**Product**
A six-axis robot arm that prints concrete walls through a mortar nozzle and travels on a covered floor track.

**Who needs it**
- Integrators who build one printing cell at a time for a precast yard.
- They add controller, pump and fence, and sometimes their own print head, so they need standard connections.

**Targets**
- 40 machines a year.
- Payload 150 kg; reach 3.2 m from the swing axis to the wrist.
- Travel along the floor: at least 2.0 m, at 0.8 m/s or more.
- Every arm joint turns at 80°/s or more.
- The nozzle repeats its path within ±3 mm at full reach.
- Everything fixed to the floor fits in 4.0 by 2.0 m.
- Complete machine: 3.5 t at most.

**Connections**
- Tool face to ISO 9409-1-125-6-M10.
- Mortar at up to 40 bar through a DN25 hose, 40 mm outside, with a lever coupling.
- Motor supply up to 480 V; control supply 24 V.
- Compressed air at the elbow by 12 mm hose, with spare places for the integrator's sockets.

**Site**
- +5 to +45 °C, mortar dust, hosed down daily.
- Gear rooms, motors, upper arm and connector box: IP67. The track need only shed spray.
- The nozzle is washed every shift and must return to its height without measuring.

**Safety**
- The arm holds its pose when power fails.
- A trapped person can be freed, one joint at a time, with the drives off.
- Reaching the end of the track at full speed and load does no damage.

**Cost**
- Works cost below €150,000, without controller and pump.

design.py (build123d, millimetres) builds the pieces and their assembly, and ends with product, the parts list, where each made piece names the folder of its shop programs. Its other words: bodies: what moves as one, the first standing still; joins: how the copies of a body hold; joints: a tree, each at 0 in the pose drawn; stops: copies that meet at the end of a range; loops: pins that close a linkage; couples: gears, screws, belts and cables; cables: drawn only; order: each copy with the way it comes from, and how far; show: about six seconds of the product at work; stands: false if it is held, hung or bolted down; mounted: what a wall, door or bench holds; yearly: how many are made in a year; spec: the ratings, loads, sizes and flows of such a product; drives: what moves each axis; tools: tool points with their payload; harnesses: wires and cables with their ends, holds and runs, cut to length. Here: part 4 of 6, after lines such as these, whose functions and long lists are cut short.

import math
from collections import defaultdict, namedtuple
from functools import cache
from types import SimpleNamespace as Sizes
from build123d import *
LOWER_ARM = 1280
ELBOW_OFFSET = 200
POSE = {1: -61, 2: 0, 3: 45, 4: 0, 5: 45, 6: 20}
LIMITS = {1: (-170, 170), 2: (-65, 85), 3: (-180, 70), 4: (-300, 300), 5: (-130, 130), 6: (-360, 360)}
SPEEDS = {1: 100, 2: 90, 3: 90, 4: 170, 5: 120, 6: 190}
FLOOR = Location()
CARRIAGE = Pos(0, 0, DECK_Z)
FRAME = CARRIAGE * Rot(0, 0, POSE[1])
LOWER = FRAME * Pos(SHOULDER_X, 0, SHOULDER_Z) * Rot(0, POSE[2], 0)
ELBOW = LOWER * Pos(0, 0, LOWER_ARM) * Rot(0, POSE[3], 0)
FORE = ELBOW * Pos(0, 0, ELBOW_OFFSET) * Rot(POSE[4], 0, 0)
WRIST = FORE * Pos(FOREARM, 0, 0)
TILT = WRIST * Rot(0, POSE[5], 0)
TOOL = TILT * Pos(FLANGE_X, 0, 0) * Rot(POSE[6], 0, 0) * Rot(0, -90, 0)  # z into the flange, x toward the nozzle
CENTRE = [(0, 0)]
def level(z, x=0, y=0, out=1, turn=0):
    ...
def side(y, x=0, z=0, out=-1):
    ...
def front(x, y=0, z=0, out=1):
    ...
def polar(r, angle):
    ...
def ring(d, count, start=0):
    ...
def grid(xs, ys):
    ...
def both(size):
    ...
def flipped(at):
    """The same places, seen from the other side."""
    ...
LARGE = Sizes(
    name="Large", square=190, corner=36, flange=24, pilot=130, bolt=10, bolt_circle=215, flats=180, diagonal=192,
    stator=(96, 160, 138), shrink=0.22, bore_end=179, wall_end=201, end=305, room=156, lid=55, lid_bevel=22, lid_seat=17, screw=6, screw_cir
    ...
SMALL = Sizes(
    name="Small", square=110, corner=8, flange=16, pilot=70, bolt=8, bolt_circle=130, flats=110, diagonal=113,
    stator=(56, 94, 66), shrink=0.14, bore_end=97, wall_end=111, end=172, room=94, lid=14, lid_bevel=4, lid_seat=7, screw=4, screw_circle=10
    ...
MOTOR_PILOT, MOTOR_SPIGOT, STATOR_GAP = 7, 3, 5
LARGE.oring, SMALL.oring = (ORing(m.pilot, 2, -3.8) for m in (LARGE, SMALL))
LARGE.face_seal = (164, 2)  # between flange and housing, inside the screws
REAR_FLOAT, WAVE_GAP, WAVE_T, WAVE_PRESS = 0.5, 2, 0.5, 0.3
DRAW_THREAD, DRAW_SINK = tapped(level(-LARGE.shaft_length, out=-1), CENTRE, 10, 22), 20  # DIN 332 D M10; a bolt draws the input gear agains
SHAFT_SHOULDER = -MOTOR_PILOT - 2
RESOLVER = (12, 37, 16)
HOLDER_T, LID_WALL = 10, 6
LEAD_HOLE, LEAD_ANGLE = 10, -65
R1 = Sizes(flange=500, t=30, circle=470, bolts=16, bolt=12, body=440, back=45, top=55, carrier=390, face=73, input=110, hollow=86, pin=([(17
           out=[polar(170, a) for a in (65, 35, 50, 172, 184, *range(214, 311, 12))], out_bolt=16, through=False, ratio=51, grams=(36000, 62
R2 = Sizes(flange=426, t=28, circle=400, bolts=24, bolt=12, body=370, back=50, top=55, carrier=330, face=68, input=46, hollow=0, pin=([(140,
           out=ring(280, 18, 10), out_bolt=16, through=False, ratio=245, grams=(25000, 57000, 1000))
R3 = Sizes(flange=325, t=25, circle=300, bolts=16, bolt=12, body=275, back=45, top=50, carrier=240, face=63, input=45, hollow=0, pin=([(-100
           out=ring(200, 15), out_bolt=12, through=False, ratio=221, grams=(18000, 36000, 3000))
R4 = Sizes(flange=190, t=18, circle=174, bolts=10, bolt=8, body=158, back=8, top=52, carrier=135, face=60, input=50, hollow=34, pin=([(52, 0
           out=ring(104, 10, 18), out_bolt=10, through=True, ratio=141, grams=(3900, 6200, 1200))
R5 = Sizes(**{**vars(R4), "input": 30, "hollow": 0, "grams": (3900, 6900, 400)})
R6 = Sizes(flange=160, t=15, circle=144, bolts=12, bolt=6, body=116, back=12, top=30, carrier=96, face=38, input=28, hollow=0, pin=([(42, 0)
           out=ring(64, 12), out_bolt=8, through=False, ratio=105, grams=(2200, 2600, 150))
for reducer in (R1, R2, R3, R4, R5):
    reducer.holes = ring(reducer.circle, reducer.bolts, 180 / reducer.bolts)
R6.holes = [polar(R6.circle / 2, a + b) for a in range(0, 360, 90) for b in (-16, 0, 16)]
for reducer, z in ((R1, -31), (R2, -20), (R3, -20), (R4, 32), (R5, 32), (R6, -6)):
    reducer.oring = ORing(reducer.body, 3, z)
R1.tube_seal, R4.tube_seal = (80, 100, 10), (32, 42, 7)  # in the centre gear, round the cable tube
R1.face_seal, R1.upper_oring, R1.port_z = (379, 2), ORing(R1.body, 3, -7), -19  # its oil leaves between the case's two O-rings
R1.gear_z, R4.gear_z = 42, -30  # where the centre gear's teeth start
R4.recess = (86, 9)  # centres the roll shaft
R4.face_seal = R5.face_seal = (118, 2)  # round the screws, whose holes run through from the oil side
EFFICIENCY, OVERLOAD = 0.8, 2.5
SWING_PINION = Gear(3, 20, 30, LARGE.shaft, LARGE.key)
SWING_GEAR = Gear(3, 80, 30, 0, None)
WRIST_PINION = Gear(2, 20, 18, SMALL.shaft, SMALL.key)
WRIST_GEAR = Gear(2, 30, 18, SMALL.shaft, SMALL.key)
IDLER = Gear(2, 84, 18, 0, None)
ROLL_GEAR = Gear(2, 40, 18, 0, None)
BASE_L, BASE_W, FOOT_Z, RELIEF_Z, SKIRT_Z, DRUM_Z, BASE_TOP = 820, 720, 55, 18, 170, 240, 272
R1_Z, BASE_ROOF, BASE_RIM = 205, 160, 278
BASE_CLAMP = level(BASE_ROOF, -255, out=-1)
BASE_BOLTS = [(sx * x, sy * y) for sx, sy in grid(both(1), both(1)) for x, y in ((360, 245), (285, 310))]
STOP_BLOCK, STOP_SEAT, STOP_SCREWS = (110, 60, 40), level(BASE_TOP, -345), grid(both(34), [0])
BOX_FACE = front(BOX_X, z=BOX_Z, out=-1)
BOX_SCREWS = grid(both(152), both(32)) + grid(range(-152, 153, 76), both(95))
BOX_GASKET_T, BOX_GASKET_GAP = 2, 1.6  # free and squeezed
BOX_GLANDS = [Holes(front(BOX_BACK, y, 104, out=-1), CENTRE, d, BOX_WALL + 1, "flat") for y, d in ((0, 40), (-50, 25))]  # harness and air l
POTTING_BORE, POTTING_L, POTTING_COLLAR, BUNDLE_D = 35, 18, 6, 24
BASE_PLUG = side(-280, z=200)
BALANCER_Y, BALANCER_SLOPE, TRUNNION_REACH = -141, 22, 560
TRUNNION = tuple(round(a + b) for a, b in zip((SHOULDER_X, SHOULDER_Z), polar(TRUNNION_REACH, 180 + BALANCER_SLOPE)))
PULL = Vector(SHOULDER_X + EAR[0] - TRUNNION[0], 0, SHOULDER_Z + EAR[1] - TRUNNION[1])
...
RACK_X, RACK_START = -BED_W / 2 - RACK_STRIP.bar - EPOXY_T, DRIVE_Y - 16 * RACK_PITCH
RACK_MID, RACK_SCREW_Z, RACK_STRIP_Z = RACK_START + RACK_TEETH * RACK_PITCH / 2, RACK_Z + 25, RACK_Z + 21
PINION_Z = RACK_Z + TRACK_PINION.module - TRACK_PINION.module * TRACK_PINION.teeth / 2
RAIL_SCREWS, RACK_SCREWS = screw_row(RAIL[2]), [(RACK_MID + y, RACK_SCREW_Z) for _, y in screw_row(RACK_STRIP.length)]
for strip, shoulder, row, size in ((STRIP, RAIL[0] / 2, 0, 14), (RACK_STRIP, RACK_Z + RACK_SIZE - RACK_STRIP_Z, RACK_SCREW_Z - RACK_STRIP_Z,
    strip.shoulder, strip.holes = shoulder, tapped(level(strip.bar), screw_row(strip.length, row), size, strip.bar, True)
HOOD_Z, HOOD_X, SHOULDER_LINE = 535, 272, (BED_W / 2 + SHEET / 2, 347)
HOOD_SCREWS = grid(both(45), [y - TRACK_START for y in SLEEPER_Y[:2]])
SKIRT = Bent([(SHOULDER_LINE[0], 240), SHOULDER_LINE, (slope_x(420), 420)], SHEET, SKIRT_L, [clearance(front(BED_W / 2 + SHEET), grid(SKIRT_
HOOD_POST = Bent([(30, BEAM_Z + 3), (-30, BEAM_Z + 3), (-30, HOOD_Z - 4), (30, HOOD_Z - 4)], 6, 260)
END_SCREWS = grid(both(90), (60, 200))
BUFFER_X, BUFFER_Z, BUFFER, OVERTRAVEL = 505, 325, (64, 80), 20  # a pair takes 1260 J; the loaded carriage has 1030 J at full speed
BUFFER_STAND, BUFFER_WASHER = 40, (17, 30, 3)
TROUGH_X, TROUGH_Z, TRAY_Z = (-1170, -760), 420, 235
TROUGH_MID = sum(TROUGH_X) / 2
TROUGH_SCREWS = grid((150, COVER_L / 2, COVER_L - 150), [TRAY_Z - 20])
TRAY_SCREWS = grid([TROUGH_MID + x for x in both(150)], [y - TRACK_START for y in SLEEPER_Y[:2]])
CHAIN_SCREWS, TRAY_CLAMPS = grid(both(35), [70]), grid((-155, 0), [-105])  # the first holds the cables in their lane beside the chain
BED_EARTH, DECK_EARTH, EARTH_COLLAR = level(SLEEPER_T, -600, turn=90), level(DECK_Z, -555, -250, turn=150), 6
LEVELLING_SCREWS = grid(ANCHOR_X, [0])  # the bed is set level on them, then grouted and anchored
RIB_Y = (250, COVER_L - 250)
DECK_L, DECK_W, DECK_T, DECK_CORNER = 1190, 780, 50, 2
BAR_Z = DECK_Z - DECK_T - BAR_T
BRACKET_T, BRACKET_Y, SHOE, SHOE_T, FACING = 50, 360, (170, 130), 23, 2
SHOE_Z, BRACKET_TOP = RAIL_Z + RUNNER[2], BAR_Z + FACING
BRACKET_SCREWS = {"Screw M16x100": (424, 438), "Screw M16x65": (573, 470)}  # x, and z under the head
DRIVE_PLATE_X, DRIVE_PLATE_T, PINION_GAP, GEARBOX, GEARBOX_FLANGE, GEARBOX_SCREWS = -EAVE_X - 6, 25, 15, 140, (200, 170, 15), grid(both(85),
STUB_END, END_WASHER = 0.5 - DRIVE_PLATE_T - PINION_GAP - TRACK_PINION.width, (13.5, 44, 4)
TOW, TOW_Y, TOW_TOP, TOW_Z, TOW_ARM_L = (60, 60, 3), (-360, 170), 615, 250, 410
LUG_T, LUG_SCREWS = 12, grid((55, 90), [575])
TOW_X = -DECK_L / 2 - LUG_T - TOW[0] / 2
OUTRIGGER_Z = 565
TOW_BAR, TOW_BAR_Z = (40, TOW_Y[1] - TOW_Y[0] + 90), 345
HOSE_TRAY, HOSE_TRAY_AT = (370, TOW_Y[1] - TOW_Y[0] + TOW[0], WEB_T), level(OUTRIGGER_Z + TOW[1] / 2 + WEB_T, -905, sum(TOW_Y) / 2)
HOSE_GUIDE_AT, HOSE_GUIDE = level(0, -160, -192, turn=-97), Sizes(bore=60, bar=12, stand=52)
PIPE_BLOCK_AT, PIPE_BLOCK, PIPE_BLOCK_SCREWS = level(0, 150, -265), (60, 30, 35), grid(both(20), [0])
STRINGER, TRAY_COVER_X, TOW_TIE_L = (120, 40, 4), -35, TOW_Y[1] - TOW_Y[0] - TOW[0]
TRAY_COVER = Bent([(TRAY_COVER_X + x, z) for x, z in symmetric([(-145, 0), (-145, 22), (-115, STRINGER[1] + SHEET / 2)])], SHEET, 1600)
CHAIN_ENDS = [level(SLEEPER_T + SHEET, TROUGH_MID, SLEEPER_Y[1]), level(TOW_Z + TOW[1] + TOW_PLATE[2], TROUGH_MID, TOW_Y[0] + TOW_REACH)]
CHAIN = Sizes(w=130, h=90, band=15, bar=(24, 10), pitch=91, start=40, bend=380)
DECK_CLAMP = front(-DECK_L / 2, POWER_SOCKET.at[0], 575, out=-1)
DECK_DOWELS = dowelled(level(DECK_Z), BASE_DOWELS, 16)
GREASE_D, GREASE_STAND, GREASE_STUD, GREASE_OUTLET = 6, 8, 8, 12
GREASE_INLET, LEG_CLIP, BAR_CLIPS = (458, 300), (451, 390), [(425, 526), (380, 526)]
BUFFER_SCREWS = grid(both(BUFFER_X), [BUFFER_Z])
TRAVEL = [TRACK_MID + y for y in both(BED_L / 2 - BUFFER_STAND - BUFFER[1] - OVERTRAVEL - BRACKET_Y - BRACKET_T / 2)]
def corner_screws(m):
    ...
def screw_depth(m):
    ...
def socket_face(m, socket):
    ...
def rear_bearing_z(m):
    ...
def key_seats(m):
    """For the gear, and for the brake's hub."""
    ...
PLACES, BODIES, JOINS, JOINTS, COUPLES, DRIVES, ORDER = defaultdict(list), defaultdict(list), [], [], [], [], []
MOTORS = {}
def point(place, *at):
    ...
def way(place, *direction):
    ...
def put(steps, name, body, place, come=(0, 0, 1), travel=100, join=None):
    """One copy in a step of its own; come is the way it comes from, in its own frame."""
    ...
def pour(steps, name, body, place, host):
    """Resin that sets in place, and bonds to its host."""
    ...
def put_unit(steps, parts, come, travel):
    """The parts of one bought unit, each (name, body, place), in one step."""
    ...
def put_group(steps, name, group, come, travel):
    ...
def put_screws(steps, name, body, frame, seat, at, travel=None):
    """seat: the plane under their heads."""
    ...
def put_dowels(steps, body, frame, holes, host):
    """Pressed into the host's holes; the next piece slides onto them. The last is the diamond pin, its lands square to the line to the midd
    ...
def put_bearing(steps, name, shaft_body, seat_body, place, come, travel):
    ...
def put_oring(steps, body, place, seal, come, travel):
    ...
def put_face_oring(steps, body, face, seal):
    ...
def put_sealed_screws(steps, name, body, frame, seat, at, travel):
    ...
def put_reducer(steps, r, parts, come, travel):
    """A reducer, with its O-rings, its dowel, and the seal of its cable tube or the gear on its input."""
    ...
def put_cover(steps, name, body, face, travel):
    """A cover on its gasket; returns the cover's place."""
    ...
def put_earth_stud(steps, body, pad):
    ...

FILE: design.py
def put_clamp(steps, kind, body, frame, pad, turn=0):
    place = frame * pad.location * Rot(0, 0, turn)
    clamp = put(steps, kind, body, place, travel=CLAMP_STUD + 2)
    return [{"by": clamp, "at": point(place, 0, 0, stand), "along": way(place, 0, 1, 0)} for _, stand in CLAMPS[kind]]


def put_fitting(steps, body, place, sheet):
    put(steps, "Air fitting", body, place, travel=25)
    put(steps, "Lock nut M16", body, place * level(-sheet, out=-1).location, travel=25)


def led_in(steps, frame, *moves):
    """Gives the last step a way of several moves, from its place outward."""
    steps[-1] = {"put": steps[-1]["put"], "path": [[round(v * math.hypot(*move), 3) for v in way(frame, *move)] for move in moves]}


def hinge(name, on, moves, place, axis, **more):
    JOINTS.append({"name": name, "type": "hinge", "on": on, "moves": moves, "at": point(place), "axis": way(place, *axis), **more})


def arm_axis(n, on, moves, place, axis):
    hinge(f"axis {n}", on, moves, place, axis, range=[end - POSE[n] for end in LIMITS[n]])


def build_motor(n, m, body, place, gear, gear_z):
    """Servo motor n, built aside from its flange backward, with the gear on its shaft."""
    rotor, size, steps, spindle, shell = f"rotor {n}", m.name, [], [], []
    flange = put(steps, f"{size} motor flange", body, place)
    put(steps, f"{size} shaft seal", body, place * Pos(0, 0, -MOTOR_PILOT), (0, 0, -1), 15, (flange, "press"))
    if m is LARGE:
        put_face_oring(steps, body, place * Pos(0, 0, m.flange), m.face_seal)
    shaft = put(spindle, f"{size} motor shaft", rotor, place)
    magnets = put(spindle, f"{size} rotor", rotor, place * Pos(0, 0, m.flange + MOTOR_SPIGOT + 10), travel=m.end, join=(shaft, "press"))
    inner, outer = put_bearing(spindle, "Bearing 6207" if m is LARGE else "Bearing 6004", rotor, body, place * Pos(0, 0, m.flange + MOTOR_SPIGOT - m.front[2]), (0, 0, -1), m.shaft_length + 40)
    JOINS.extend([[inner, shaft, "press"], [outer, flange, "press"]])
    put_group(steps, f"spindle {n}", spindle, way(place, 0, 0, 1), m.shaft_length + 40)
    housing = put(shell, f"{size} motor housing", body, place)
    stator = put(shell, f"{size} stator", body, place * Pos(0, 0, m.flange + STATOR_GAP), (0, 0, -1), m.bore_end, (housing, "press"))
    socket, signal = (put(shell, f"{size} {name} socket", body, place * socket_face(m, sizes).location, travel=30, join=(housing, "glue")) for name, sizes in (("motor", m.power), ("resolver", m.signal)))
    put_group(steps, f"shell {n}", shell, way(place, 0, 0, 1), m.end)
    put_screws(steps, f"Screw M{m.screw}x{m.flange + m.screw}", body, place, level(m.screw + 1, out=-1), flipped(corner_screws(m)), 40)
    inner, outer = put_bearing(steps, "Bearing 6205" if m is LARGE else "Bearing 6002", rotor, body, place * Pos(0, 0, rear_bearing_z(m)), (0, 0, 1), 130)
    put(steps, f"{size} wave spring", body, place * Pos(0, 0, m.wall_end - WAVE_GAP), travel=130)
    gear_seat, brake_seat = (place * seat.plane.location for seat in key_seats(m))
    put(steps, "Large brake key" if m is LARGE else "Small key", rotor, brake_seat, join=(shaft, "press"))
    led_in(steps, place, (10, 0, 0), (0, 0, 110))
    at = place * Pos(0, 0, m.wall_end)
    strength = "Strong" if n == 2 else size  # the same magnet with stronger springs, which hold the arm without the balancer's gas
    brake, hub = put_unit(steps, [(f"{strength} brake", body, at), (f"{strength} brake disc", rotor, at)], (0, 0, 1), 110)
    holder = put(steps, f"{size} resolver holder", body, at * Pos(0, 0, m.brake[2]))
    put_screws(steps, f"Screw M{m.brake_screw}x{m.brake[2] + HOLDER_T + round(2.5 * m.brake_screw)}", body, at, level(m.brake[2] + HOLDER_T), ring(m.brake_circle, 3, 60), 130)
    at = at * Pos(0, 0, m.brake[2] + 2)
    resolver, core = put_unit(steps, [("Resolver stator", body, at), ("Resolver rotor", rotor, at)], (0, 0, 1), 60)
    JOINS.extend([[inner, shaft, "press"], [hub, shaft, "press"], [core, shaft, "press"], [resolver, holder, "glue"]])
    put_oring(steps, body, place, m.oring, -1, m.shaft_length + 10)
    put(steps, f"{size} key", rotor, gear_seat, travel=15, join=(shaft, "press"))
    on_shaft = put(steps, gear, rotor, place * Pos(0, 0, gear_z), (0, 0, -1), 45, (shaft, "press"))
    if n in INPUT_ENDS:
        seat = INPUT_ENDS[n] + DRAW_SINK
        put_screws(steps, f"Screw M10x{DRAW_THREAD.depth - 2 - m.shaft_length - seat}", rotor, place, level(seat, out=-1), CENTRE)
    lid = place * Pos(0, 0, m.end)  # last, so that an anvil backs the shaft while the gear goes on
    if m is LARGE:
        lid = put_cover(steps, "Large motor lid", body, lid, 20)
    else:  # the small motors lie under the arm's own covers
        put(steps, "Small motor lid", body, lid, travel=20)
    put_screws(steps, f"Screw M{m.screw}x{m.lid_seat + screw_depth(m)}", body, lid, level(m.lid_seat), corner_screws(m), m.lid + 20)
    hinge(rotor, body, rotor, place, (0, 0, 1))
    MOTORS[n] = Sizes(sizes=m, place=place, body=body, steps=steps, stator=stator, rotor=magnets, socket=socket, signal=signal, brake=brake, resolver=resolver, gear=on_shaft)
    return MOTORS[n]


def fit_motor(steps, n, screw, travel):
    motor = MOTORS[n]
    put_group(steps, f"motor {n}", motor.steps, way(motor.place, 0, 0, 1), travel)
    put_screws(steps, screw, motor.body, motor.place, level(motor.sizes.flange), ring(motor.sizes.bolt_circle, 4, 45))


def drive(n, r, stage=1):
    """The inverter's current limit keeps the torque to what the reducer bears."""
    motor = MOTORS[n]
    rated = round(motor.sizes.torque * r.ratio * stage * EFFICIENCY, -1)
    DRIVES.append({"joint": f"axis {n}", "by": [motor.stator, motor.rotor], "rated": rated, "peak": min(OVERLOAD * rated, r.peak), "speed": SPEEDS[n], "brake": True})


def couple(follows, leads, ratio, follower, leader, **more):
    COUPLES.append({"follows": follows, "drive": leads, "ratio": ratio, "between": [follower, leader], **more})


ALONG_X, UPRIGHT, HALF_TURN = Rot(0, 0, 90), Rot(90, 0, 0), Rot(0, 0, 180)
TRACK_ENDS = [Pos(0, TRACK_START), Pos(0, TRACK_END) * HALF_TURN]

DRIVE_PLATE = Plane((DRIVE_PLATE_X, DRIVE_Y, PINION_Z), (0, -1, 0), (-1, 0, 0))
TRACK_DRIVE = DRIVE_PLATE.offset(DRIVE_PLATE_T).location


def build_track():
    crosses = []
    for y in SLEEPER_Y:
        sleeper = put(ORDER, "Sleeper", "track", Pos(0, y))
        crosses.append(put(ORDER, "Cross member", "track", Pos(0, y, SLEEPER_T + CROSS[1] / 2) * ALONG_X, join=(sleeper, "weld")))
        put(ORDER, "Hood post", "track", Pos(HOOD_POST.length / 2, y) * ALONG_X, join=(crosses[-1], "weld"))
    sides = [Pos(0, TRACK_MID) * turn for turn in (HALF_TURN, FLOOR)]
    beams = [put(ORDER, "Beam", "track", place * Pos(BEAM_X, 0, BEAM_Z + BEAM[1] / 2), travel=400, join=(*crosses, "weld")) for place in sides]
    strips = [put(ORDER, "Rail strip", "track", place * Pos(RAIL_X, 0, BEAM_Z + BEAM[1]), join=(beam, "weld")) for place, beam in zip(sides, beams)]
    strips.append(put(ORDER, "Rack strip", "track", Pos(-BED_W / 2, RACK_MID, RACK_STRIP_Z) * Rot(0, -90, 0), join=(beams[0], "weld")))
    for end in TRACK_ENDS:
        put(ORDER, "Bulkhead", "track", end * side(BULKHEAD_T).location, join=(*beams, "weld"))
    for name, place, strip in zip(("Rail seat", "Rail seat", "Rack seat"), PLACES["Rail strip"] + PLACES["Rack strip"], strips):
        pour(ORDER, name, "track", place, strip)
    for y in SLEEPER_Y:
        put_screws(ORDER, "Set screw M20x25", "track", FLOOR, level(25, y=y), LEVELLING_SCREWS)
    for x in both(RAIL_X):
        _, *runners = put_unit(ORDER, [("Rail", "track", Pos(x, TRACK_MID, RAIL_Z)), *[("Runner block", "carriage", Pos(x, y, RAIL_Z)) for y in both(BRACKET_Y)]], (0, 0, 1), 300)
        for far in (True, False):
            put_screws(ORDER, "Screw M14x50", "track", FLOOR, level(RAIL_Z + RAIL[1] - 20, x, TRACK_MID), [at for at in RAIL_SCREWS if (at[1] > 0) == far], 70)
        ORDER[-1]["aside"] = {runner: [0, HALF_TRACK, 0] for runner in runners}  # they run onto the half that is screwed down
    put(ORDER, "Rack", "track", Pos(RACK_X, RACK_START, RACK_Z), (-1, 0, 0))
    put_screws(ORDER, "Screw M8x50", "track", FLOOR, front(RACK_X + 9 - RACK_SIZE, out=-1), flipped(RACK_SCREWS), 60)
    for end, skirt in zip(TRACK_ENDS, ("Skirt", "Rack skirt")):
        for y in (BULKHEAD_T, HALF_TRACK + 1):
            put(ORDER, skirt, "track", end * Pos(0, y), travel=300)
            put_screws(ORDER, "Button screw M6x12", "track", end * Pos(0, y), SKIRT.holes[0].plane, SKIRT.holes[0].at)
        put(ORDER, "End plate", "track", end * side(0).location)
        put_screws(ORDER, "Button screw M6x12", "track", end, side(-SHEET), END_SCREWS)
    for end in TRACK_ENDS:
        for x in both(BUFFER_X):
            put(ORDER, "Buffer spacer", "track", end * side(BULKHEAD_T, x, BUFFER_Z, out=1).location, travel=20)
            put(ORDER, "Buffer", "track", end * side(BULKHEAD_T + BUFFER_STAND, x, BUFFER_Z, out=1).location, travel=40)
        put_screws(ORDER, "Washer M16", "track", end, side(0), BUFFER_SCREWS, 20)
        put_screws(ORDER, "Screw M16x40", "track", end, side(-BUFFER_WASHER[2]), BUFFER_SCREWS)
        place = Pos(TROUGH_MID, 0) * end * Pos(-TROUGH_MID, 0)
        put(ORDER, "Tray", "track", place)
        put_screws(ORDER, "Button screw M6x12", "track", place, level(SLEEPER_T + SHEET), TRAY_SCREWS)
    put(ORDER, "Trough end", "track", side(TRACK_START, TROUGH_MID).location, join=("Tray-1", "weld"))  # the far end opens toward the cabinet
    for k, start in enumerate((TRACK_START, TRACK_MID + 1), 1):
        for y in RIB_Y:
            put(ORDER, "Lid rib", "track", side(start + y).location, join=(f"Tray-{k}", "weld"))
    EARTHS["bed"] = put_earth_stud(ORDER, "track", Plane(Pos(0, SLEEPER_Y[-1]) * BED_EARTH.location))
    for name, at in zip(("tray", "chain"), TRAY_CLAMPS):
        CHAIN_HOLDS[name], = put_clamp(ORDER, "Chain clamp", "track", Pos(*at), CHAIN_ENDS[0])
    for k, y in enumerate(SLEEPER_Y[2:], 3):
        CHAIN_HOLDS[f"sleeper {k}"], = put_clamp(ORDER, "Chain clamp", "track", Pos(*TRAY_CLAMPS[0]), level(SLEEPER_T + SHEET, TROUGH_MID, y))


def build_tow_frame():
    """Tows the energy chain, and carries the tray over which the mortar hose runs."""
    steps, posts, arms, outer, tray_at = [], [], [], TOW_X - TOW[0] / 2, HOSE_TRAY_AT.location
    bar = put(steps, "Tow bar", "carriage", side(TOW_Y[1] + TOW[0] / 2, outer - TOW_BAR[0] / 2, TOW_BAR_Z).location)
    for y in TOW_Y:
        posts.append(put(steps, "Tow post", "carriage", Pos(TOW_X, y, (TOW_TOP + TOW_Z + TOW[1]) / 2) * UPRIGHT, (1, 0, 0), join=(bar, "weld")))
        put(steps, "Tow lug", "carriage", front(-DECK_L / 2 - LUG_T, y).location, join=(posts[-1], "weld"))
        arms.append(put(steps, "Tow arm", "carriage", Pos(outer - TOW_ARM_L / 2, y, OUTRIGGER_Z) * ALONG_X, (0, 1, 0), join=(posts[-1], "weld")))
        put(steps, "Gusset", "carriage", side(y - 16, outer, OUTRIGGER_Z - TOW[1] / 2).location, (-1, -1, 0), 30, (posts[-1], arms[-1], "weld"))
    arm = put(steps, "Tow arm", "carriage", Pos(TOW_X + TOW[0] / 2 - TOW_ARM_L / 2, TOW_Y[0], TOW_Z + TOW[1] / 2) * ALONG_X, (0, 0, -1), join=(posts[0], "weld"))
    put(steps, "Tow plate", "carriage", CHAIN_ENDS[1].location, join=(arm, "weld"))
    brace = put(steps, "Tow tie", "carriage", tray_at * Pos(TRAY_COVER_X, 0, -WEB_T - TOW[1] / 2), join=(*arms, "weld"))
    tray = put(steps, "Hose tray", "carriage", tray_at, join=(*arms, brace, "weld"))
    stringer = put(steps, "Stringer", "carriage", tray_at * Pos(TRAY_COVER_X, TRAY_COVER.length / 2, STRINGER[1] / 2), join=(tray, "weld"))
    cover = put(steps, "Tray cover", "carriage", tray_at, join=(tray, stringer, "weld"))
    for end in (side(0, TRAY_COVER_X).location, Pos(TRAY_COVER_X, TRAY_COVER.length) * HALF_TURN * side(0).location):
        put(steps, "Cover end", "carriage", tray_at * end, travel=20, join=(cover, "weld"))
    for y, post, arm in zip(TOW_Y, posts, arms):
        for tube, end in ((post, level(TOW_TOP, TOW_X, y)), (arm, front(outer - TOW_ARM_L, y, OUTRIGGER_Z, out=-1))):
            put(steps, "Tube cap", "carriage", end.location, travel=20, join=(tube, "press"))
    CHAIN_HOLDS["tow"], = put_clamp(steps, "Chain clamp", "carriage", FLOOR, CHAIN_ENDS[1])
    put(steps, "Hose guide", "carriage", tray_at * HOSE_GUIDE_AT.location, travel=30)
    put_screws(steps, "Thin nut M10", "carriage", tray_at * HOSE_GUIDE_AT.location, level(-WEB_T, out=-1), CENTRE, 12)
    put(steps, "Pipe block", "carriage", tray_at * PIPE_BLOCK_AT.location)
    put_screws(steps, "Screw M6x40", "carriage", tray_at, PIPE_BLOCK_AT.offset(PIPE_BLOCK[2]), PIPE_BLOCK_SCREWS)
    put_group(ORDER, "tow frame", steps, (0, 0, 1), 400)
    for y in TOW_Y:
        put_screws(ORDER, "Screw M12x35", "carriage", FLOOR, front(-DECK_L / 2 - LUG_T, y, out=-1), flipped(LUG_SCREWS))


def build_carriage():
    corners = [turn * Pos(0, y) for turn in (FLOOR, HALF_TURN) for y in both(BRACKET_Y)]
    for k, corner in enumerate(corners, 1):
        steps = []
        shoe = put(steps, "Bracket shoe", "carriage", corner * Pos(RAIL_X, 0, SHOE_Z))
        put(steps, "Carriage bracket", "carriage", corner * side(BRACKET_T / 2).location, (0, 1, 0), 300, (shoe, "weld"))
        put_group(ORDER, f"bracket {k}", steps, (0, 0, 1), 300)
        put_screws(ORDER, "Screw M14x45", "carriage", corner, level(SHOE_Z + SHOE_T, RAIL_X), RUNNER_SCREWS)
    for end in TRACK_ENDS:
        put(ORDER, "Hood", "track", end)
        put_screws(ORDER, "Button screw M6x12", "track", end, level(HOOD_Z + 1), HOOD_SCREWS)
    steps = []
    deck = put(steps, "Deck", "carriage", FLOOR)
    bars = [put(steps, "Deck bar", "carriage", Pos(0, 0, BAR_Z) * turn, (0, 0, -1), join=(deck, "weld")) for turn in (HALF_TURN, FLOOR)]
    put(steps, "Drive plate", "carriage", DRIVE_PLATE.location, (0, -1, 0), join=(bars[0], "weld"))
    put_group(ORDER, "deck", steps, (0, 0, 1), 400)
    for corner in corners:
        for screw, (x, z) in BRACKET_SCREWS.items():
            put_screws(ORDER, screw, "carriage", corner, level(z, x, out=-1), CENTRE)
            led_in(ORDER, corner, (0, 0, -ORDER[-1]["travel"]), (0, -math.copysign(80, corner.inverse().position.Y), 0), (700 - x, 0, 0))
    steps, hub = [], DRIVE_PLATE.offset(-PINION_GAP - TRACK_PINION.width).location
    case, shaft = put_unit(steps, [("Track drive", "carriage", TRACK_DRIVE), ("Track drive shaft", "track pinion", TRACK_DRIVE)], (0, 0, 1), 150)
    pinion = put(steps, "Track pinion", "track pinion", hub * ALONG_X, (0, 0, -1), 60, (shaft, "press"))
    put_screws(steps, "End washer", "track pinion", hub, level(0, out=-1), CENTRE, 20)
    put_screws(steps, "Screw M12x30", "track pinion", hub, level(-END_WASHER[2], out=-1), CENTRE)
    put_group(ORDER, "track drive", steps, (-1, 0, 0), 150)
    led_in(ORDER, FLOOR, (0, 0, -20), (-95, 0, 0), (0, 0, 210), (-110, 0, 0), (0, 0, 400))
    put_screws(ORDER, "Screw M12x35", "carriage", TRACK_DRIVE, level(GEARBOX_FLANGE[2]), GEARBOX_SCREWS)
    led_in(ORDER, FLOOR, (-160, 0, 0), (0, 0, 550))
    build_tow_frame()
    EARTHS["deck"] = put_earth_stud(ORDER, "carriage", DECK_EARTH)
    CHAIN_HOLDS["edge"], = put_clamp(ORDER, "Chain clamp", "carriage", FLOOR, DECK_CLAMP)
    put_unit(ORDER, [(name, body, CHAIN_ENDS[0].location) for name, body in (("Chain anchor", "track"), ("Energy chain", "carriage"))], (0, 0, 1), 400)
    led_in(ORDER, FLOOR, (0, 0, 20), (0, TRAY_COVER.length + 200, 0), (0, 0, 400))
    for body, end in zip(("track", "carriage"), CHAIN_ENDS):
        put_screws(ORDER, "Screw M6x20", body, FLOOR, end.offset(CHAIN.bar[1]), CHAIN_SCREWS)
        if body == "track":
            led_in(ORDER, FLOOR, (0, 0, 120), (0, -1150, 0), (0, 0, 800))
    JOINTS.append({"name": "track", "type": "slide", "on": "track", "moves": "carriage", "at": [RAIL_X, 0, RAIL_Z + 30], "axis": [0, 1, 0], "range": TRAVEL})
    hinge("track pinion", "carriage", "track pinion", TRACK_DRIVE, (0, 0, 1))
    couple("track pinion", "track", -360 / (RACK_PITCH * TRACK_PINION.teeth), pinion, "Rack-1")
    DRIVES.append({"joint": "track", "by": [case, shaft], "rated": 3300, "peak": 9900, "speed": 1000, "brake": True})


def build_grease_lines():
    for k, (x, y) in enumerate(grid(both(1), both(1)), 1):
        def pad(face, at, turn=0):
            return Plane((x * at[0], y * face, at[1]), (-y, 0, 0), (0, y, 0)).location * Rot(0, 0, turn)

        leg = BRACKET_Y + BRACKET_T / 2
        put(ORDER, "Grease inlet", "carriage", pad(leg, GREASE_INLET), travel=20)
        clips = [pad(leg, LEG_CLIP), *(pad(DECK_W / 2, at, 90) for at in BAR_CLIPS)]
        GREASE_HOLDS[k] = {name: {"by": put(ORDER, "Line clip", "carriage", place, travel=20), "at": point(place, 0, 0, GREASE_STAND), "along": way(place, 0, 1, 0)}
                           for name, place in zip(("leg", "outer", "inner"), clips)}


def close_trough():
    for y in (TRACK_START, TRACK_MID + 1):
        put(ORDER, "Trough lid", "track", Pos(0, y))
        led_in(ORDER, FLOOR, (0, 0, 100), (-500, 0, 0))
        put_screws(ORDER, "Tapping screw 4.8x13", "track", Pos(0, y), front(TROUGH_X[0] - 1, out=-1), [(u, -v) for u, v in TROUGH_SCREWS])


PANEL_AT = CARRIAGE * BOX_FACE.offset(BOX_GASKET_GAP).location
AIR_IN = PANEL_AT * Pos(*AIR_PORT, PANEL[2])
HOLDS, CHAIN_HOLDS, GREASE_HOLDS, EARTHS = {}, {}, {}, {}


def build_swing():
    steps = []
    base = put(steps, "Base", "carriage", CARRIAGE)
    put(steps, "Potting sleeve", "carriage", CARRIAGE * BOX_GLANDS[0].plane.location, travel=25, join=(base, "glue"))
    put(steps, "Air grommet", "carriage", CARRIAGE * BOX_GLANDS[1].plane.location, travel=25, join=(base, "press"))
    HOLDS["base"] = put_clamp(steps, "Base clamp", "carriage", CARRIAGE, BASE_CLAMP, 90)
    put_dowels(ORDER, "carriage", FLOOR, DECK_DOWELS, "Deck-1")
    put_group(ORDER, "base", steps, (0, 0, 1), 100)
    put_screws(ORDER, "Washer M24", "carriage", CARRIAGE, level(FOOT_Z), BASE_BOLTS, 200)
    put_screws(ORDER, "Bolt M24x100", "carriage", CARRIAGE, level(FOOT_Z + 4), BASE_BOLTS)
    put(ORDER, "Drain plug", "carriage", CARRIAGE * BASE_PLUG.location)
    put(ORDER, "Stop block", "carriage", CARRIAGE * STOP_SEAT.location)
    put_screws(ORDER, "Screw M16x70", "carriage", CARRIAGE, STOP_SEAT.offset(STOP_BLOCK[2]), STOP_SCREWS)
    seat = CARRIAGE * Pos(0, 0, R1_Z)
    inner = FRAME * Pos(0, 0, R1_Z)
    _, carrier, centre = put_reducer(ORDER, R1, [("Reducer 1 case", "carriage", seat), ("Reducer 1 carrier", "frame", inner),
                                                 ("Reducer 1 centre gear", "swing gear", inner * Rot(0, 0, MOTOR1_ANGLE - 180 / SWING_GEAR.teeth))], (0, 0, 1), 200)
    put_screws(ORDER, "Screw M12x50", "carriage", seat, level(R1.t), R1.holes, 100)
    steps = []
    frame = put(steps, "Turning frame", "frame", FRAME)
    put(steps, "Stop pin", "frame", FRAME * STOP_PIN_AT.location, travel=STOP_SOCKET + 2)
    put_screws(steps, "Screw M10x25", "frame", FRAME, STOP_PIN_SCREW.offset(25 - (STOP_BOSS - STOP_PIN_D) / 2 - STOP_PIN_DIMPLE.depth), CENTRE)
    put_group(ORDER, "frame", steps, (0, 0, 1), 100)
    put_screws(ORDER, "Screw M16x50", "frame", FRAME, level(TABLE_FLOOR), R1.out)
    tube = put(ORDER, "Swing cable tube", "frame", FRAME * Pos(0, 0, TABLE_FLOOR + 2 - CABLE_TUBE[2]), travel=300, join=(frame, "glue"))
    put(ORDER, "Tube grommet", "frame", FRAME * Pos(0, 0, TABLE_FLOOR + 2), travel=30, join=(tube, "press"))
    for pad in FORK_PADS:
        put(ORDER, "Pad cap", "frame", FRAME * side(FORK_PAD_Y, *pad).location)
    put(ORDER, "Round cap", "frame", FRAME * LOCK_HOLE.location)
    for plug in FRAME_PLUGS:
        put(ORDER, "Oil plug", "frame", FRAME * plug.location)
    put(ORDER, "Small oil plug", "frame", FRAME * OIL_PORT.location, travel=20)
    HOLDS["table"] = put_clamp(ORDER, "Table clamp", "frame", FRAME, TABLE_CLAMP)
    HOLDS["cheek"] = put_clamp(ORDER, "Harness clamp", "frame", FRAME, CHEEK_CLAMP, CHEEK_TURN)
    motor = build_motor(1, LARGE, "frame", FRAME * MOTOR1.location, "Swing pinion", 2 - LARGE.shaft_length)
    fit_motor(ORDER, 1, "Screw M10x40", 200)
    arm_axis(1, "carriage", "frame", seat, (0, 0, 1))
    hinge("swing gear", "frame", "swing gear", inner, (0, 0, 1))
    couple("swing gear", "axis 1", R1.ratio, centre, carrier, unit=True)
    couple("rotor 1", "swing gear", -SWING_GEAR.teeth / SWING_PINION.teeth, motor.gear, centre)
    drive(1, R1, SWING_GEAR.teeth / SWING_PINION.teeth)


def build_shoulder():
    seat = FRAME * SHOULDER.offset(-R2_Y).location
    _, carrier = put_reducer(ORDER, R2, [("Reducer 2 case", "frame", seat), ("Reducer 2 carrier", "lower arm", LOWER * side(R2_Y).location)], (0, 0, 1), 150)
    put_screws(ORDER, "Screw M12x50", "frame", seat, level(R2.t), R2.holes, 80)
    put(ORDER, "Lower arm", "lower arm", LOWER, (0, -1, 0))
    put_screws(ORDER, "Screw M16x50", "lower arm", LOWER, side(HUB2_FLOOR), R2.out, 300)
    for body, link, seats in (("frame", FRAME, DAMPER2_SEATS), ("lower arm", LOWER, DAMPER3_SEATS)):
        for pad in seats:
            put(ORDER, "Damper", body, link * pad.location, travel=DAMPER_STUD + 2)
    motor = build_motor(2, LARGE, "frame", FRAME * MOTOR2.location, "Reducer 2 input gear", SHAFT_SHOULDER)
    fit_motor(ORDER, 2, "Screw M10x40", 120)
    arm_axis(2, "frame", "lower arm", LOWER * Pos(0, R2_Y), (0, 1, 0))
    couple("rotor 2", "axis 2", R2.ratio, motor.gear, carrier, unit=True)
    drive(2, R2)


def build_balancer():
    steps, rear_end, plunger, front_end = [], [], [], []
    for body, seat in (("lower arm", LOWER * EAR_SEAT.location), *(("frame", FRAME * seat.location) for seat in BLOCK_SEATS)):
        put_screws(ORDER, "Shear sleeve", body, seat, level(-SHEAR_SLEEVE[2] / 2 - 0.5), BLOCK_SCREWS, 20)
    put(ORDER, "Pillow block", "lower arm", LOWER * EAR_BLOCK, (0, 1, 0))
    put_screws(ORDER, "Screw M16x75", "lower arm", LOWER, EAR_SEAT.offset(BLOCK_H + 5), BLOCK_SCREWS)
    barrel = put(steps, "Balancer barrel", "balancer", BALANCER)
    for s in both(1):
        put(steps, "Trunnion pin", "balancer", BALANCER * front(s * BARREL_FLAT, out=s).location, travel=40, join=(barrel, "weld"))
    put(rear_end, "Balancer cap", "balancer", BALANCER)
    for seal in CAP_SEALS:
        put_oring(rear_end, "balancer", BALANCER, seal, 1, 40)
    for name, at in CAP_PORTS.items():
        put(rear_end, name, "balancer", BALANCER * CAP_BACK.location * Pos(*at), travel=20)
    put(rear_end, "Balancer liner", "balancer", BALANCER, travel=30)
    put_group(steps, "cylinder foot", rear_end, way(BALANCER, 0, 0, -1), 400)
    put_screws(steps, "Screw M8x40", "balancer", BALANCER, CAP_BACK, HEAD_SCREWS)
    piston = BALANCER * Pos(0, 0, PISTON_Z)
    put(plunger, "Piston", "pull rod", piston)
    for name, _, z in PISTON_RINGS:
        put(plunger, name, "pull rod", piston * Pos(0, 0, z), (0, 0, 1 if z > -PISTON_T / 2 else -1), 30)
    put(plunger, "Pull rod", "pull rod", piston)
    put_group(steps, "plunger", plunger, way(BALANCER, 0, 0, 1), 350)
    lid = put(front_end, "Balancer head", "balancer", BALANCER)
    put(front_end, "Rod seal", "balancer", BALANCER * Pos(0, 0, LINER_FRONT + GUIDE_L), (0, 0, -1), 40)
    put(front_end, "Guide bush", "balancer", BALANCER * Pos(0, 0, LINER_FRONT), (0, 0, -1), 40, (lid, "press"))
    put(front_end, "Rod wiper", "balancer", BALANCER * Pos(0, 0, WIPER_Z), travel=20, join=(lid, "press"))
    put_oring(front_end, "balancer", BALANCER, HEAD_SEAL, -1, 30)
    put_group(steps, "cylinder head", front_end, way(BALANCER, 0, 0, 1), 100)
    put_screws(steps, "Screw M8x40", "balancer", BALANCER, level(HEAD_FRONT), HEAD_SCREWS)
    place, head = BALANCER * Plane((0, 0, PULL.length), (0, 0, -1), (-1, 0, 0)).location, []
    eye = put(head, "Rod eye", "pull rod", place)
    _, outer = put_bearing(head, "Eye bearing", "lower arm", "pull rod", place * Pos(0, 0, -EYE_BEARING[2] / 2), (0, 0, 1), 50)
    put(head, "Circlip 62", "pull rod", place * Pos(0, 0, EYE_RING_W / 2), travel=20)
    put(head, "Ear spacer", "lower arm", LOWER * EAR_BLOCK, travel=20)
    put_group(steps, "rod eye", head, way(BALANCER, 0, 0, 1), 50)
    for k, y in enumerate(BLOCK_Y, 1):
        place, pillow = FRAME * side(y, *TRUNNION).location, []
        seat = put(pillow, "Pillow block", "frame", place)
        put(pillow, "Trunnion bush", "frame", place * Pos(0, 0, -TRUNNION_BUSH[2] / 2), travel=50, join=(seat, "press"))
        put_group(steps, f"pillow block {k}", pillow, way(FRAME, 0, y - BALANCER_Y, 0), 60)
    put_group(ORDER, "balancer", steps, (0, 0, 1), 100)
    led_in(ORDER, FRAME, (0, 0, SHEAR_SLEEVE[2] / 2), (-280, 0, 420))
    for seat in BLOCK_SEATS:
        put_screws(ORDER, "Screw M16x75", "frame", FRAME, seat.offset(BLOCK_H + 5), BLOCK_SCREWS)
    for name, seat in (("Washer M24", level(EAR_NUT, out=-1)), ("Nut M24", level(EAR_NUT - 4, out=-1))):
        put(ORDER, name, "lower arm", LOWER * EAR_BLOCK * seat.location)
        led_in(ORDER, LOWER, (0, 7, 0), (0, 0, -70))
    put(ORDER, "Ear pin", "lower arm", LOWER * EAR_BLOCK, travel=120)
    JOINS.append([outer, eye, "press"])
    hinge("balancer", "frame", "balancer", BALANCER, (1, 0, 0), range=[-26, 26])
    JOINTS.append({"name": "pull rod", "type": "slide", "on": "balancer", "moves": "pull rod", "at": point(BALANCER, 0, 0, LINER_FRONT), "axis": way(BALANCER, 0, 0, 1), "range": list(STROKE)})


BRACKET_AT = ELBOW * TOP_PAD.location * Rot(0, 0, 90) * Pos(0, -45)
SOCKET_PLATE_AT = ELBOW * Pos(*PLATE_PAD.origin) * Pos(0, -45)
AIR_OUT = SOCKET_PLATE_AT * SOCKET_FACE.location * Pos(*AIR_OUTLET)
CUP = ELBOW * BACK_FACE.location


def build_elbow():
    steps, seat = [], ELBOW * side(R3_Y).location
    housing = put(steps, "Elbow housing", "elbow", ELBOW)
    inner, outer = put_bearing(steps, "Bearing 6009", "rotor 3", "elbow", ELBOW * STEADY_SEAT.location, (0, 0, 1), 130)
    JOINS.append([outer, housing, "press"])
    put(steps, "Circlip 75", "elbow", ELBOW * STEADY_SEAT.offset(STEADY[2]).location, travel=20)
    _, carrier = put_reducer(steps, R3, [("Reducer 3 case", "elbow", seat), ("Reducer 3 carrier", "lower arm", LOWER * side(R3_Y, z=LOWER_ARM).location)], (0, 0, 1), 120)
    put_screws(steps, "Screw M12x50", "elbow", seat, level(R3.t), R3.holes, 80)
    put(steps, "Oil plug", "elbow", ELBOW * HOUSING_PLUG.location, travel=20)
    for port in ROLL_PORTS:
        put(steps, "Small oil plug", "elbow", ELBOW * port.location, travel=20)
    put_group(ORDER, "elbow", steps, way(LOWER, 0, 1, 0), 100)
    put_screws(ORDER, "Screw M12x50", "lower arm", LOWER, side(HUB3_FLOOR, z=LOWER_ARM), R3.out, 260)
    for name, pad, turn in zip(("hub 2", "hub 3"), HUB_CLAMPS, (-45, 45)):
        HOLDS[name] = put_clamp(ORDER, "Hub clamp", "lower arm", LOWER, pad, turn)
    for pad in HOSE_CLAMPS:
        put_clamp(ORDER, "Hose clamp", "lower arm", LOWER, pad)
    motor = build_motor(3, LARGE, "elbow", ELBOW * MOTOR3.location, "Reducer 3 input gear", SHAFT_SHOULDER)
    fit_motor(ORDER, 3, "Screw M10x40", 350)
    JOINS.append([inner, motor.gear, "glue"])  # medium-strength retaining compound, so that the motor can be drawn
    steps = []
    put(steps, "Elbow bracket", "elbow", BRACKET_AT)
    for name, pad in zip(("elbow", "elbow left"), ELBOW_CLAMPS):
        HOLDS[name] = put_clamp(steps, "Harness clamp", "elbow", BRACKET_AT, pad, 90)
    put_clamp(steps, "Hose clamp", "elbow", BRACKET_AT, ELBOW_CLAMPS[2], HOSE_SKEW)
    put_screws(steps, "Thin nut M10", "elbow", BRACKET_AT, level(0, out=-1), [(pad.origin.X, -pad.origin.Y) for pad in ELBOW_CLAMPS], 12)
    put_group(ORDER, "elbow bracket", steps, way(BRACKET_AT, 0, 0, 1), 40)
    put_screws(ORDER, "Screw M8x16", "elbow", BRACKET_AT, ELBOW_BRACKET.holes[0].plane, ELBOW_BRACKET.holes[0].at)
    put(ORDER, "Socket plate", "elbow", SOCKET_PLATE_AT, (0, 0, -1), 40)
    put_screws(ORDER, "Screw M8x16", "elbow", ELBOW, PLATE_PAD.offset(SOCKET_PLATE.t), grid([0], both(25)))
    put_fitting(ORDER, "elbow", AIR_OUT, SOCKET_PLATE.t)
    arm_axis(3, "lower arm", "elbow", ELBOW * Pos(0, R3_Y), (0, 1, 0))
    couple("rotor 3", "axis 3", -R3.ratio, motor.gear, carrier, unit=True)
    drive(3, R3)
    return housing

def build_forearm(housing):
    seat = ELBOW * front(R4_X, z=ELBOW_OFFSET).location
    _, carrier, centre = put_reducer(ORDER, R4, [("Reducer 4 case", "elbow", seat), ("Reducer 4 carrier", "forearm", FORE * front(R4_X).location), ("Reducer 4 centre gear", "roll gear", seat)], (0, 0, -1), 120)
    put_screws(ORDER, "Screw M8x30", "elbow", seat, level(0, out=-1), R4.holes, 80)
    steps, tube = [], FORE * front(TUBE_X).location
    put_dowels(steps, "forearm", tube, TUBE_END_DOWEL, put(steps, "Forearm tube", "forearm", tube))
    put_oring(steps, "forearm", tube, WRIST_SEAL, 1, 20)
    HOLDS["tube"] = put_clamp(steps, "Tube clamp", "forearm", tube, TUBE_CLAMP)
    led_in(steps, tube, (-2 * CLAMP_STUD, 0, 0), (0, 0, 100))
    put(steps, "Set screw M12x12", "forearm", tube * TUBE_BOSS.location, travel=20)  # shuts the boss for outside equipment
    stem, place = [], FORE * front(0).location
    shaft = put(stem, "Roll shaft", "forearm", place)
    put_dowels(stem, "forearm", place, ROLL_SHAFT_DOWEL, shaft)
    put_oring(stem, "forearm", place, TUBE_SEAL, 1, 20)
    put_oring(stem, "forearm", place, ROLL_SPIGOT_SEAL, -1, 20)
    put_group(steps, "roll shaft", stem, way(FORE, -1, 0, 0), 40)
    put_screws(steps, "Screw M10x35", "forearm", tube, level(-ROLL_FLANGE, out=-1), TUBE_SCREWS, 60)
    inner, outer = put_bearing(ORDER, "Bearing 61926", "forearm", "elbow", FORE * front(ROLL_BEARING_X).location, (0, 0, 1), 80)
    put(ORDER, "Forearm seal", "elbow", FORE * front(SEAL_X).location, travel=40, join=(housing, "press"))
    put_group(ORDER, "forearm", steps, way(FORE, 1, 0, 0), 380)
    JOINS.extend([[outer, housing, "press"], [inner, shaft, "glue"]])  # the inner ring finds its place along the shaft before the compound sets
    put_screws(ORDER, "Screw M10x70", "forearm", FORE, front(R4_X + 4, out=-1), R4.out, 120)
    steps = []
    cup = put(steps, "Motor cup", "elbow", CUP)
    put(steps, "Roll cable tube", "elbow", CUP * Pos(0, 0, CUP_FLOOR - ROLL_TUBE[2]), (0, 0, -1), 30, (cup, "glue"))
    put_oring(steps, "elbow", CUP, CUP_SEAL, -1, ROLL_TUBE[2])
    put(steps, "Grommet", "elbow", CUP * CUP_ENTRY.location, travel=25, join=(cup, "press"))
    HOLDS["roll"] = put_clamp(steps, "Roll clamp", "elbow", CUP, CUP_CLAMP)
    led_in(steps, CUP, (0, -CLAMP_STUD - 2, 0), (0, 0, CUP_H))
    put_group(ORDER, "motor cup", steps, way(CUP, 0, 0, 1), 130)
    put_screws(ORDER, "Screw M8x30", "elbow", CUP, level(CUP_FLOOR), CUP_SCREWS, 190)
    motor = build_motor(4, SMALL, "elbow", CUP * MOTOR4.location, "Wrist gear", 1 - SMALL.shaft_length)
    fit_motor(ORDER, 4, "Screw M8x30", 200)
    arm_axis(4, "elbow", "forearm", seat, (0, 0, 1))
    hinge("roll gear", "elbow", "roll gear", seat, (0, 0, 1))
    couple("roll gear", "axis 4", R4.ratio, centre, carrier, unit=True)
    couple("rotor 4", "roll gear", ROLL_GEAR.teeth / WRIST_GEAR.teeth, motor.gear, centre)
    drive(4, R4, ROLL_GEAR.teeth / WRIST_GEAR.teeth)


def build_wrist():
    steps, pivot, head, face, pack, wheel = [], [], [], [], [], []
    body = put(steps, "Wrist body", "forearm", WRIST)
    tilt = put(steps, "Tilt housing", "tilt", TILT, way(Rot(0, -POSE[5], 0), 1, 0, 0), 260)
    seat = WRIST * side(R5_Y, out=1).location
    _, carrier, shaft, gear = put_reducer(steps, R5, [("Reducer 5 case", "forearm", seat), ("Reducer 5 carrier", "tilt", TILT * side(R5_Y, out=1).location), ("Reducer 5 input shaft", "bend gear", seat)], (0, 0, -1), 100)
    put_screws(steps, "Screw M8x30", "forearm", seat, level(0, out=-1), R5.holes, 50)
    put_screws(steps, "Screw M10x70", "tilt", TILT, side(R5_Y + 4), R5.out, 100)
    put(steps, "Journal seal", "forearm", WRIST * side(FORK_GAP, out=1).location, travel=40, join=(body, "press"))
    place = TILT * side(TILT_SIDE - 2, out=1).location
    journal = put(pivot, "Wrist journal", "tilt", place)
    inner, outer = put_bearing(pivot, "Bearing 61926", "tilt", "forearm", WRIST * side(CABLE_SIDE - ROLL_BEARING[2], out=1).location, (0, 0, -1), 60)
    put_group(steps, "wrist journal", pivot, way(place, 0, 0, 1), 60)
    *plain, (x, y) = JOURNAL_SCREWS
    foot = Plane((x, y, JOURNAL_L + 5), (-x, -y, 0))
    put(steps, "Cable carrier", "tilt", place * foot.location * Pos(0, -CARRIER_W / 2), travel=20)
    put_screws(steps, "Screw M6x55", "tilt", place, foot.offset(CABLE_CARRIER.t), CENTRE)
    put_screws(steps, "Screw M6x55", "tilt", place, level(JOURNAL_L + 5), plain)
    JOINS.extend([[outer, body, "press"], [inner, journal, "press"]])

    mount = TILT * front(MOTOR6_X).location
    put(head, "Reducer mount", "tilt", mount, join=(tilt, "glue"))  # bedded in flange sealant
    for port in MOUNT_PORTS:
        put(head, "Small oil plug", "tilt", mount * port.location, travel=20)
    motor6 = build_motor(6, SMALL, "tilt", TILT * front(MOTOR6_X, out=-1).location, "Reducer 6 input gear", -16)
    fit_motor(head, 6, "Screw M8x25", 60)
    put_group(steps, "drive 6", head, way(TILT, 1, 0, 0), 230)
    _, output = put_reducer(steps, R6, [("Reducer 6 case", "tilt", mount * Pos(0, 0, MOUNT_H)), ("Reducer 6 carrier", "tool", TOOL * level(FLANGE_SEAT + R6.face, out=-1).location)], (0, 0, 1), 40)
    put_screws(steps, "Screw M6x55", "tilt", mount, level(MOUNT_H + R6.t), R6.holes)
    flange = put(face, "Tool flange", "tool", TOOL)
    put(face, "Dowel 10x20", "tool", TOOL * level(10, out=-1).location * Pos(*TOOL_DOWEL[0]), travel=20, join=(flange, "press"))
    put_group(steps, "tool flange", face, way(TOOL, 0, 0, -1), 20)
    put_screws(steps, "Screw M8x25", "tool", TOOL, level(FLANGE_SEAT - 13, out=-1), R6.out, 60)

    plate = WRIST * side(GEAR_SIDE + MOTOR5_PLATE_T, MOTOR5_X).location
    put(pack, "Motor plate", "forearm", plate)
    put_oring(pack, "forearm", plate, MOTOR5_PLATE_SEAL, -1, 20)
    motor5 = build_motor(5, SMALL, "forearm", plate * Rot(0, 180, 0), "Wrist pinion", 1 - SMALL.shaft_length)
    fit_motor(pack, 5, "Screw M8x25", 60)
    put_group(steps, "drive 5", pack, way(WRIST, 0, -1, 0), 220)
    put_sealed_screws(steps, "Screw M6x16", "forearm", plate, level(5), PLATE5_SCREWS, 30)
    place = WRIST * side(GEAR_SIDE, IDLER_X).location
    pin = put(steps, "Idler pin", "forearm", place, travel=40, join=(body, "press"))
    idler = put(wheel, "Idler gear", "idler", place * Pos(0, 0, 3) * Rot(0, 0, 180 / IDLER.teeth))
    inner, outer = put_bearing(wheel, "Bearing 6004", "forearm", "idler", place * Pos(0, 0, 6), (0, 0, 1), 30)
    JOINS.extend([[outer, idler, "press"], [inner, pin, "press"]])
    put_group(steps, "idler", wheel, way(place, 0, 0, 1), 40)
    put(steps, "Circlip 20", "forearm", place * Pos(0, 0, IDLER_GROOVE[1]), travel=20)
    cover = put_cover(steps, "Gear cover", "forearm", WRIST * side(GEAR_SIDE).location, 40)
    put_screws(steps, "Screw M6x20", "forearm", cover, level(WRIST_COVER_SEAT), GEAR_COVER_SCREWS, 50)
    put(steps, "Oil plug", "forearm", cover * GEAR_PLUG.location, travel=20)
    put_sealed_screws(steps, "Screw M6x12", "forearm", cover, LEVEL_SEAT, LEVEL_SCREWS, 30)
    put_group(ORDER, "wrist", steps, way(FORE, 1, 0, 0), 50)
    under_heads = FORE * front(TUBE_END - 30, out=-1).location
    for at in WRIST_SCREWS:
        put(ORDER, "Screw M12x50", "forearm", under_heads * Pos(*at))
        led_in(ORDER, under_heads, (0, 0, 52), (*at, 0))

    arm_axis(5, "forearm", "tilt", seat, (0, 0, 1))
    hinge("bend gear", "forearm", "bend gear", seat, (0, 0, 1))
    hinge("idler", "forearm", "idler", place * Pos(0, 0, 12), (0, 0, -1))
    couple("bend gear", "axis 5", R5.ratio, shaft, carrier, unit=True)
    couple("idler", "bend gear", -WRIST_GEAR.teeth / IDLER.teeth, idler, gear)
    couple("rotor 5", "idler", -IDLER.teeth / WRIST_PINION.teeth, motor5.gear, idler)
    drive(5, R5, WRIST_GEAR.teeth / WRIST_PINION.teeth)
    arm_axis(6, "tilt", "tool", mount * Pos(0, 0, MOUNT_H), (0, 0, 1))
    couple("rotor 6", "axis 6", -R6.ratio, motor6.gear, output, unit=True)
    drive(6, R6)


def build_connector_plate():
    wall = CARRIAGE * BOX_GLANDS[0].plane.location
    resin = pour(ORDER, "Potting", "carriage", wall * Pos(0, 0, -POTTING_L), "Potting sleeve-1")
    HOLDS["box"] = [{"by": resin, "after": resin, "at": point(wall, 0, 0, (POTTING_COLLAR - POTTING_L) / 2), "along": [1, 0, 0]}]
    steps = []
    plate = put(steps, "Connector plate", "carriage", PANEL_AT)
    for name, socket in (("Power socket", POWER_SOCKET), ("Signal socket", SIGNAL_SOCKET)):
        put(steps, name, "carriage", PANEL_AT * Pos(*socket.at, PANEL[2]), travel=30)
        put_screws(steps, "Screw M4x8", "carriage", PANEL_AT, level(PANEL[2] + 4, *socket.at), socket.screws)
    put_fitting(steps, "carriage", AIR_IN, PANEL[2])
    for name, board, face, come in (("Brake board", BRAKE_BOARD, Pos(0, 0, -STANDOFF - BOARD_T), -1), ("Measuring board", MEASURING_BOARD, level(-STANDOFF, out=-1).location, 1)):
        at = PANEL_AT * Pos(*board.at)
        JOINS.extend([post, plate, "press"] for post in put_screws(steps, "Standoff M3x14", "carriage", at, level(PANEL[2], out=-1), board.holes))
        put(steps, name, "carriage", at * face, (0, 0, come), 30)
        put_screws(steps, "Screw M3x8", "carriage", at, level(-STANDOFF - BOARD_T, out=-1), board.holes)
    put(steps, "Button membrane", "carriage", PANEL_AT * Pos(*BRAKE_BOARD.at, PANEL[2]), travel=20, join=(plate, "glue"))
    put(ORDER, "Connector plate gasket", "carriage", CARRIAGE * BOX_FACE.location, travel=30)
    put_group(ORDER, "connector plate", steps, (-1, 0, 0), 60)
    put_screws(ORDER, "Screw M6x16", "carriage", PANEL_AT, level(PANEL[2]), BOX_SCREWS, 60)
    put(ORDER, "Power plug", "carriage", PANEL_AT * Pos(*POWER_SOCKET.at, PANEL[2]), travel=40)


def close_arm():
    cover = put_cover(ORDER, "Rear cover", "elbow", CUP * Pos(0, 0, CUP_H), 100)
    put_screws(ORDER, "Screw M6x45", "elbow", cover, level(COVER_SEAT), COVER_SCREWS, 90)
    cover = put_cover(ORDER, "Cable cover", "forearm", WRIST * side(CABLE_SIDE, out=1).location, 50)
    put_screws(ORDER, "Screw M6x20", "forearm", cover, level(WRIST_COVER_SEAT), CABLE_COVER_SCREWS, 60)


NOZZLE = TOOL * Pos(NOZZLE_X, 0)
COUPLING = NOZZLE * level(PIPE_TOP - PIPE_THREAD[2], turn=58).location


def build_print_head():
    steps = []
    plate = put(steps, "Head plate", "tool", TOOL * Pos(0, 0, -HEAD_PLATE_T))
    block_ = put(steps, "Head sleeve", "tool", NOZZLE * Pos(0, 0, -HEAD_PLATE_T), (0, 0, -1), join=(plate, "weld"))
    for y in (WEB_T - SLEEVE_W / 2, SLEEVE_W / 2):
        put(steps, "Head web", "tool", TOOL * side(y, z=-HEAD_PLATE_T).location, (-1, -1, 0), 50, (plate, block_, "weld"))
    put_group(ORDER, "head bracket", steps, (0, 0, -1), 40)
    put_screws(ORDER, "Screw M10x25", "tool", TOOL, level(-HEAD_PLATE_T, out=-1), TOOL_SCREWS)
    pipe = put(ORDER, "Nozzle pipe", "tool", NOZZLE, (0, 0, -1), 320)
    put_screws(ORDER, "Screw M8x25", "tool", NOZZLE, PIPE_DIMPLE.plane.offset(25 - PIPE_DIMPLE.depth), PIPE_DIMPLE.at)
    put(ORDER, "Nozzle body", "tool", NOZZLE, (0, 0, -1), 360, (pipe, "glue"))
    tip = put(ORDER, "Nozzle tip", "tool", NOZZLE, (0, 0, -1), 50)
    put(ORDER, "Tip clamp", "tool", NOZZLE * Pos(0, 0, TIP_TOP - 27), (0, 0, -1), 100, (tip, "clamp"))
    coupling = put(ORDER, "Hose coupling", "tool", COUPLING, travel=50)
    put(ORDER, "Hose ferrule", "tool", COUPLING * Pos(0, 0, COUPLING_H), travel=50, join=(coupling, "crimp"))


build_track()
build_carriage()
build_grease_lines()
build_swing()
build_shoulder()
build_balancer()
build_forearm(build_elbow())
build_wrist()
build_connector_plate()
close_arm()
close_trough()
build_print_head()


# ================================================================ wiring
HARNESSES = []
PHASES = ("U", "V", "W", "PE")
RESOLVER_CORES = (("EXC", "red"), ("REF", "black"), ("X{}", "yellow"), ("XR{}", "blue"), ("Y{}", "orange"), ("YR{}", "white"), ("SCREEN", "grey"))  # three twisted pairs, and their screen's drain wire
ENCODER_CORES = (("0V", 1, "white"), ("DATA_P", 3, "grey"), ("DATA_N", 4, "pink"), ("CLOCK_N", 6, "yellow"), ("CLOCK_P", 7, "violet"), ("SUPPLY", 8, "brown"))  # EnDat 2.2
EARTH_WIRE = "6 mm2 flex green-yellow"
AIR_HOSE = {"kind": "blue PU hose", "d": AIR_D}
IN_WRIST = {"after": "@wrist"}
FORKS = {1: ((235, 70, 215), (0, 1, 0)), 2: ((255, -60, 170), (1, -1, -1)), 3: ((290, 10, 215), (1, 0, -0.5))}  # where a large motor's two cables part


def plug(on, by, place, z=0, **more):
    return {"on": on, "by": by, "at": point(place, 0, 0, z), "out": way(place, 0, 0, 1), "row": way(place, 0, 1, 0), **more}


def tie(on, frame, at, along):
    return {"tie": on, "at": point(frame, *at), "along": way(frame, *along)}


def breakout(frame, at, along):
    return {"at": point(frame, *at), "along": way(frame, *along)}


def led(frame, *points):
    return [point(frame, *at) for at in points]


def phase_net(n, phase):
    return phase if phase == "PE" else f"{phase}{n}"


def phase_wire(m, phase):
    return f"{m.wire} flex silicone 600 V {'green-yellow' if phase == 'PE' else 'black'}"


def wire_motor(n, motor):
    """The leads of stator, brake and resolver, soldered to the two sockets under the lid."""
    m, place, r = motor.sizes, motor.place, motor.sizes.lead_r
    top, rim, inside = m.wall_end + m.brake[2] + 2 + RESOLVER[2], polar(m.brake[1] / 2, 60), m.brake[1] / 2 + 4
    (y, z), half, (signal_y, signal_z) = m.power.at, m.power.d / 2, m.signal.at
    leads = {
        "stator": (motor.stator, motor.socket, level(m.flange + STATOR_GAP + m.stator[2], *polar(r, LEAD_ANGLE)), Plane((inside, y - half, z), (*polar(1, -25), 0), (*polar(1, -115), 0)), [(*polar(r, LEAD_ANGLE), m.wall_end + 2)],
                   [(phase_net(n, phase), pin, phase_wire(m, phase).replace("flex silicone 600 V", "PTFE")) for phase, pin in zip(PHASES, m.pins)]),
        "brake": (motor.brake, motor.socket, Plane((*rim, z), (*rim, 0), (*polar(1, -15), 0)), side(y + half, inside, z, out=1), [(*polar(r, 35), z + 4)],
                  [(f"BRAKE{n}", m.pins[4], "AWG24 PTFE red"), ("GND", m.pins[5], "AWG24 PTFE black")]),
        "resolver": (motor.resolver, motor.signal, front(RESOLVER[1] / 2, z=top - 3).rotated((90, 0, 0)), level(signal_z + m.signal.d / 2, inside + 2, signal_y), [(r - 8, signal_y / 2, top - 3)],
                     [(net.format(n), pin, f"AWG28 PTFE {colour}") for pin, (net, colour) in enumerate(RESOLVER_CORES[:-1], 1)]),
    }
    for name, (unit, socket, start, end, points, wires) in leads.items():
        lugs = {str(pin): point(place * end.location, 0, (k - (len(wires) - 1) / 2) * (1.2 if name == "resolver" else 4.2), 0) for k, (_, pin, _) in enumerate(wires)}
        HARNESSES.append({
            "name": f"Motor {n} {name}", "after": socket if name == "stator" else unit,
            "ends": {"unit": plug(unit, "lead", place * start.location), "socket": plug(socket, "solder", place * end.location, pins=lugs)},
            "runs": [["unit", LEADS[m.name][name], *led(place, *points), "socket"]],
            "wires": [[net, f"unit.{k}", f"socket.{pin}", wire] for k, (net, pin, wire) in enumerate(wires, 1)],
        })


def power_end(drawn, place):
    return plug("Power socket-1", "heavy-duty", PANEL_AT * Pos(*POWER_SOCKET.at, PANEL[2]) * place.location, drawn=drawn, amps=40, mm2=6, fitted_in_place=True)
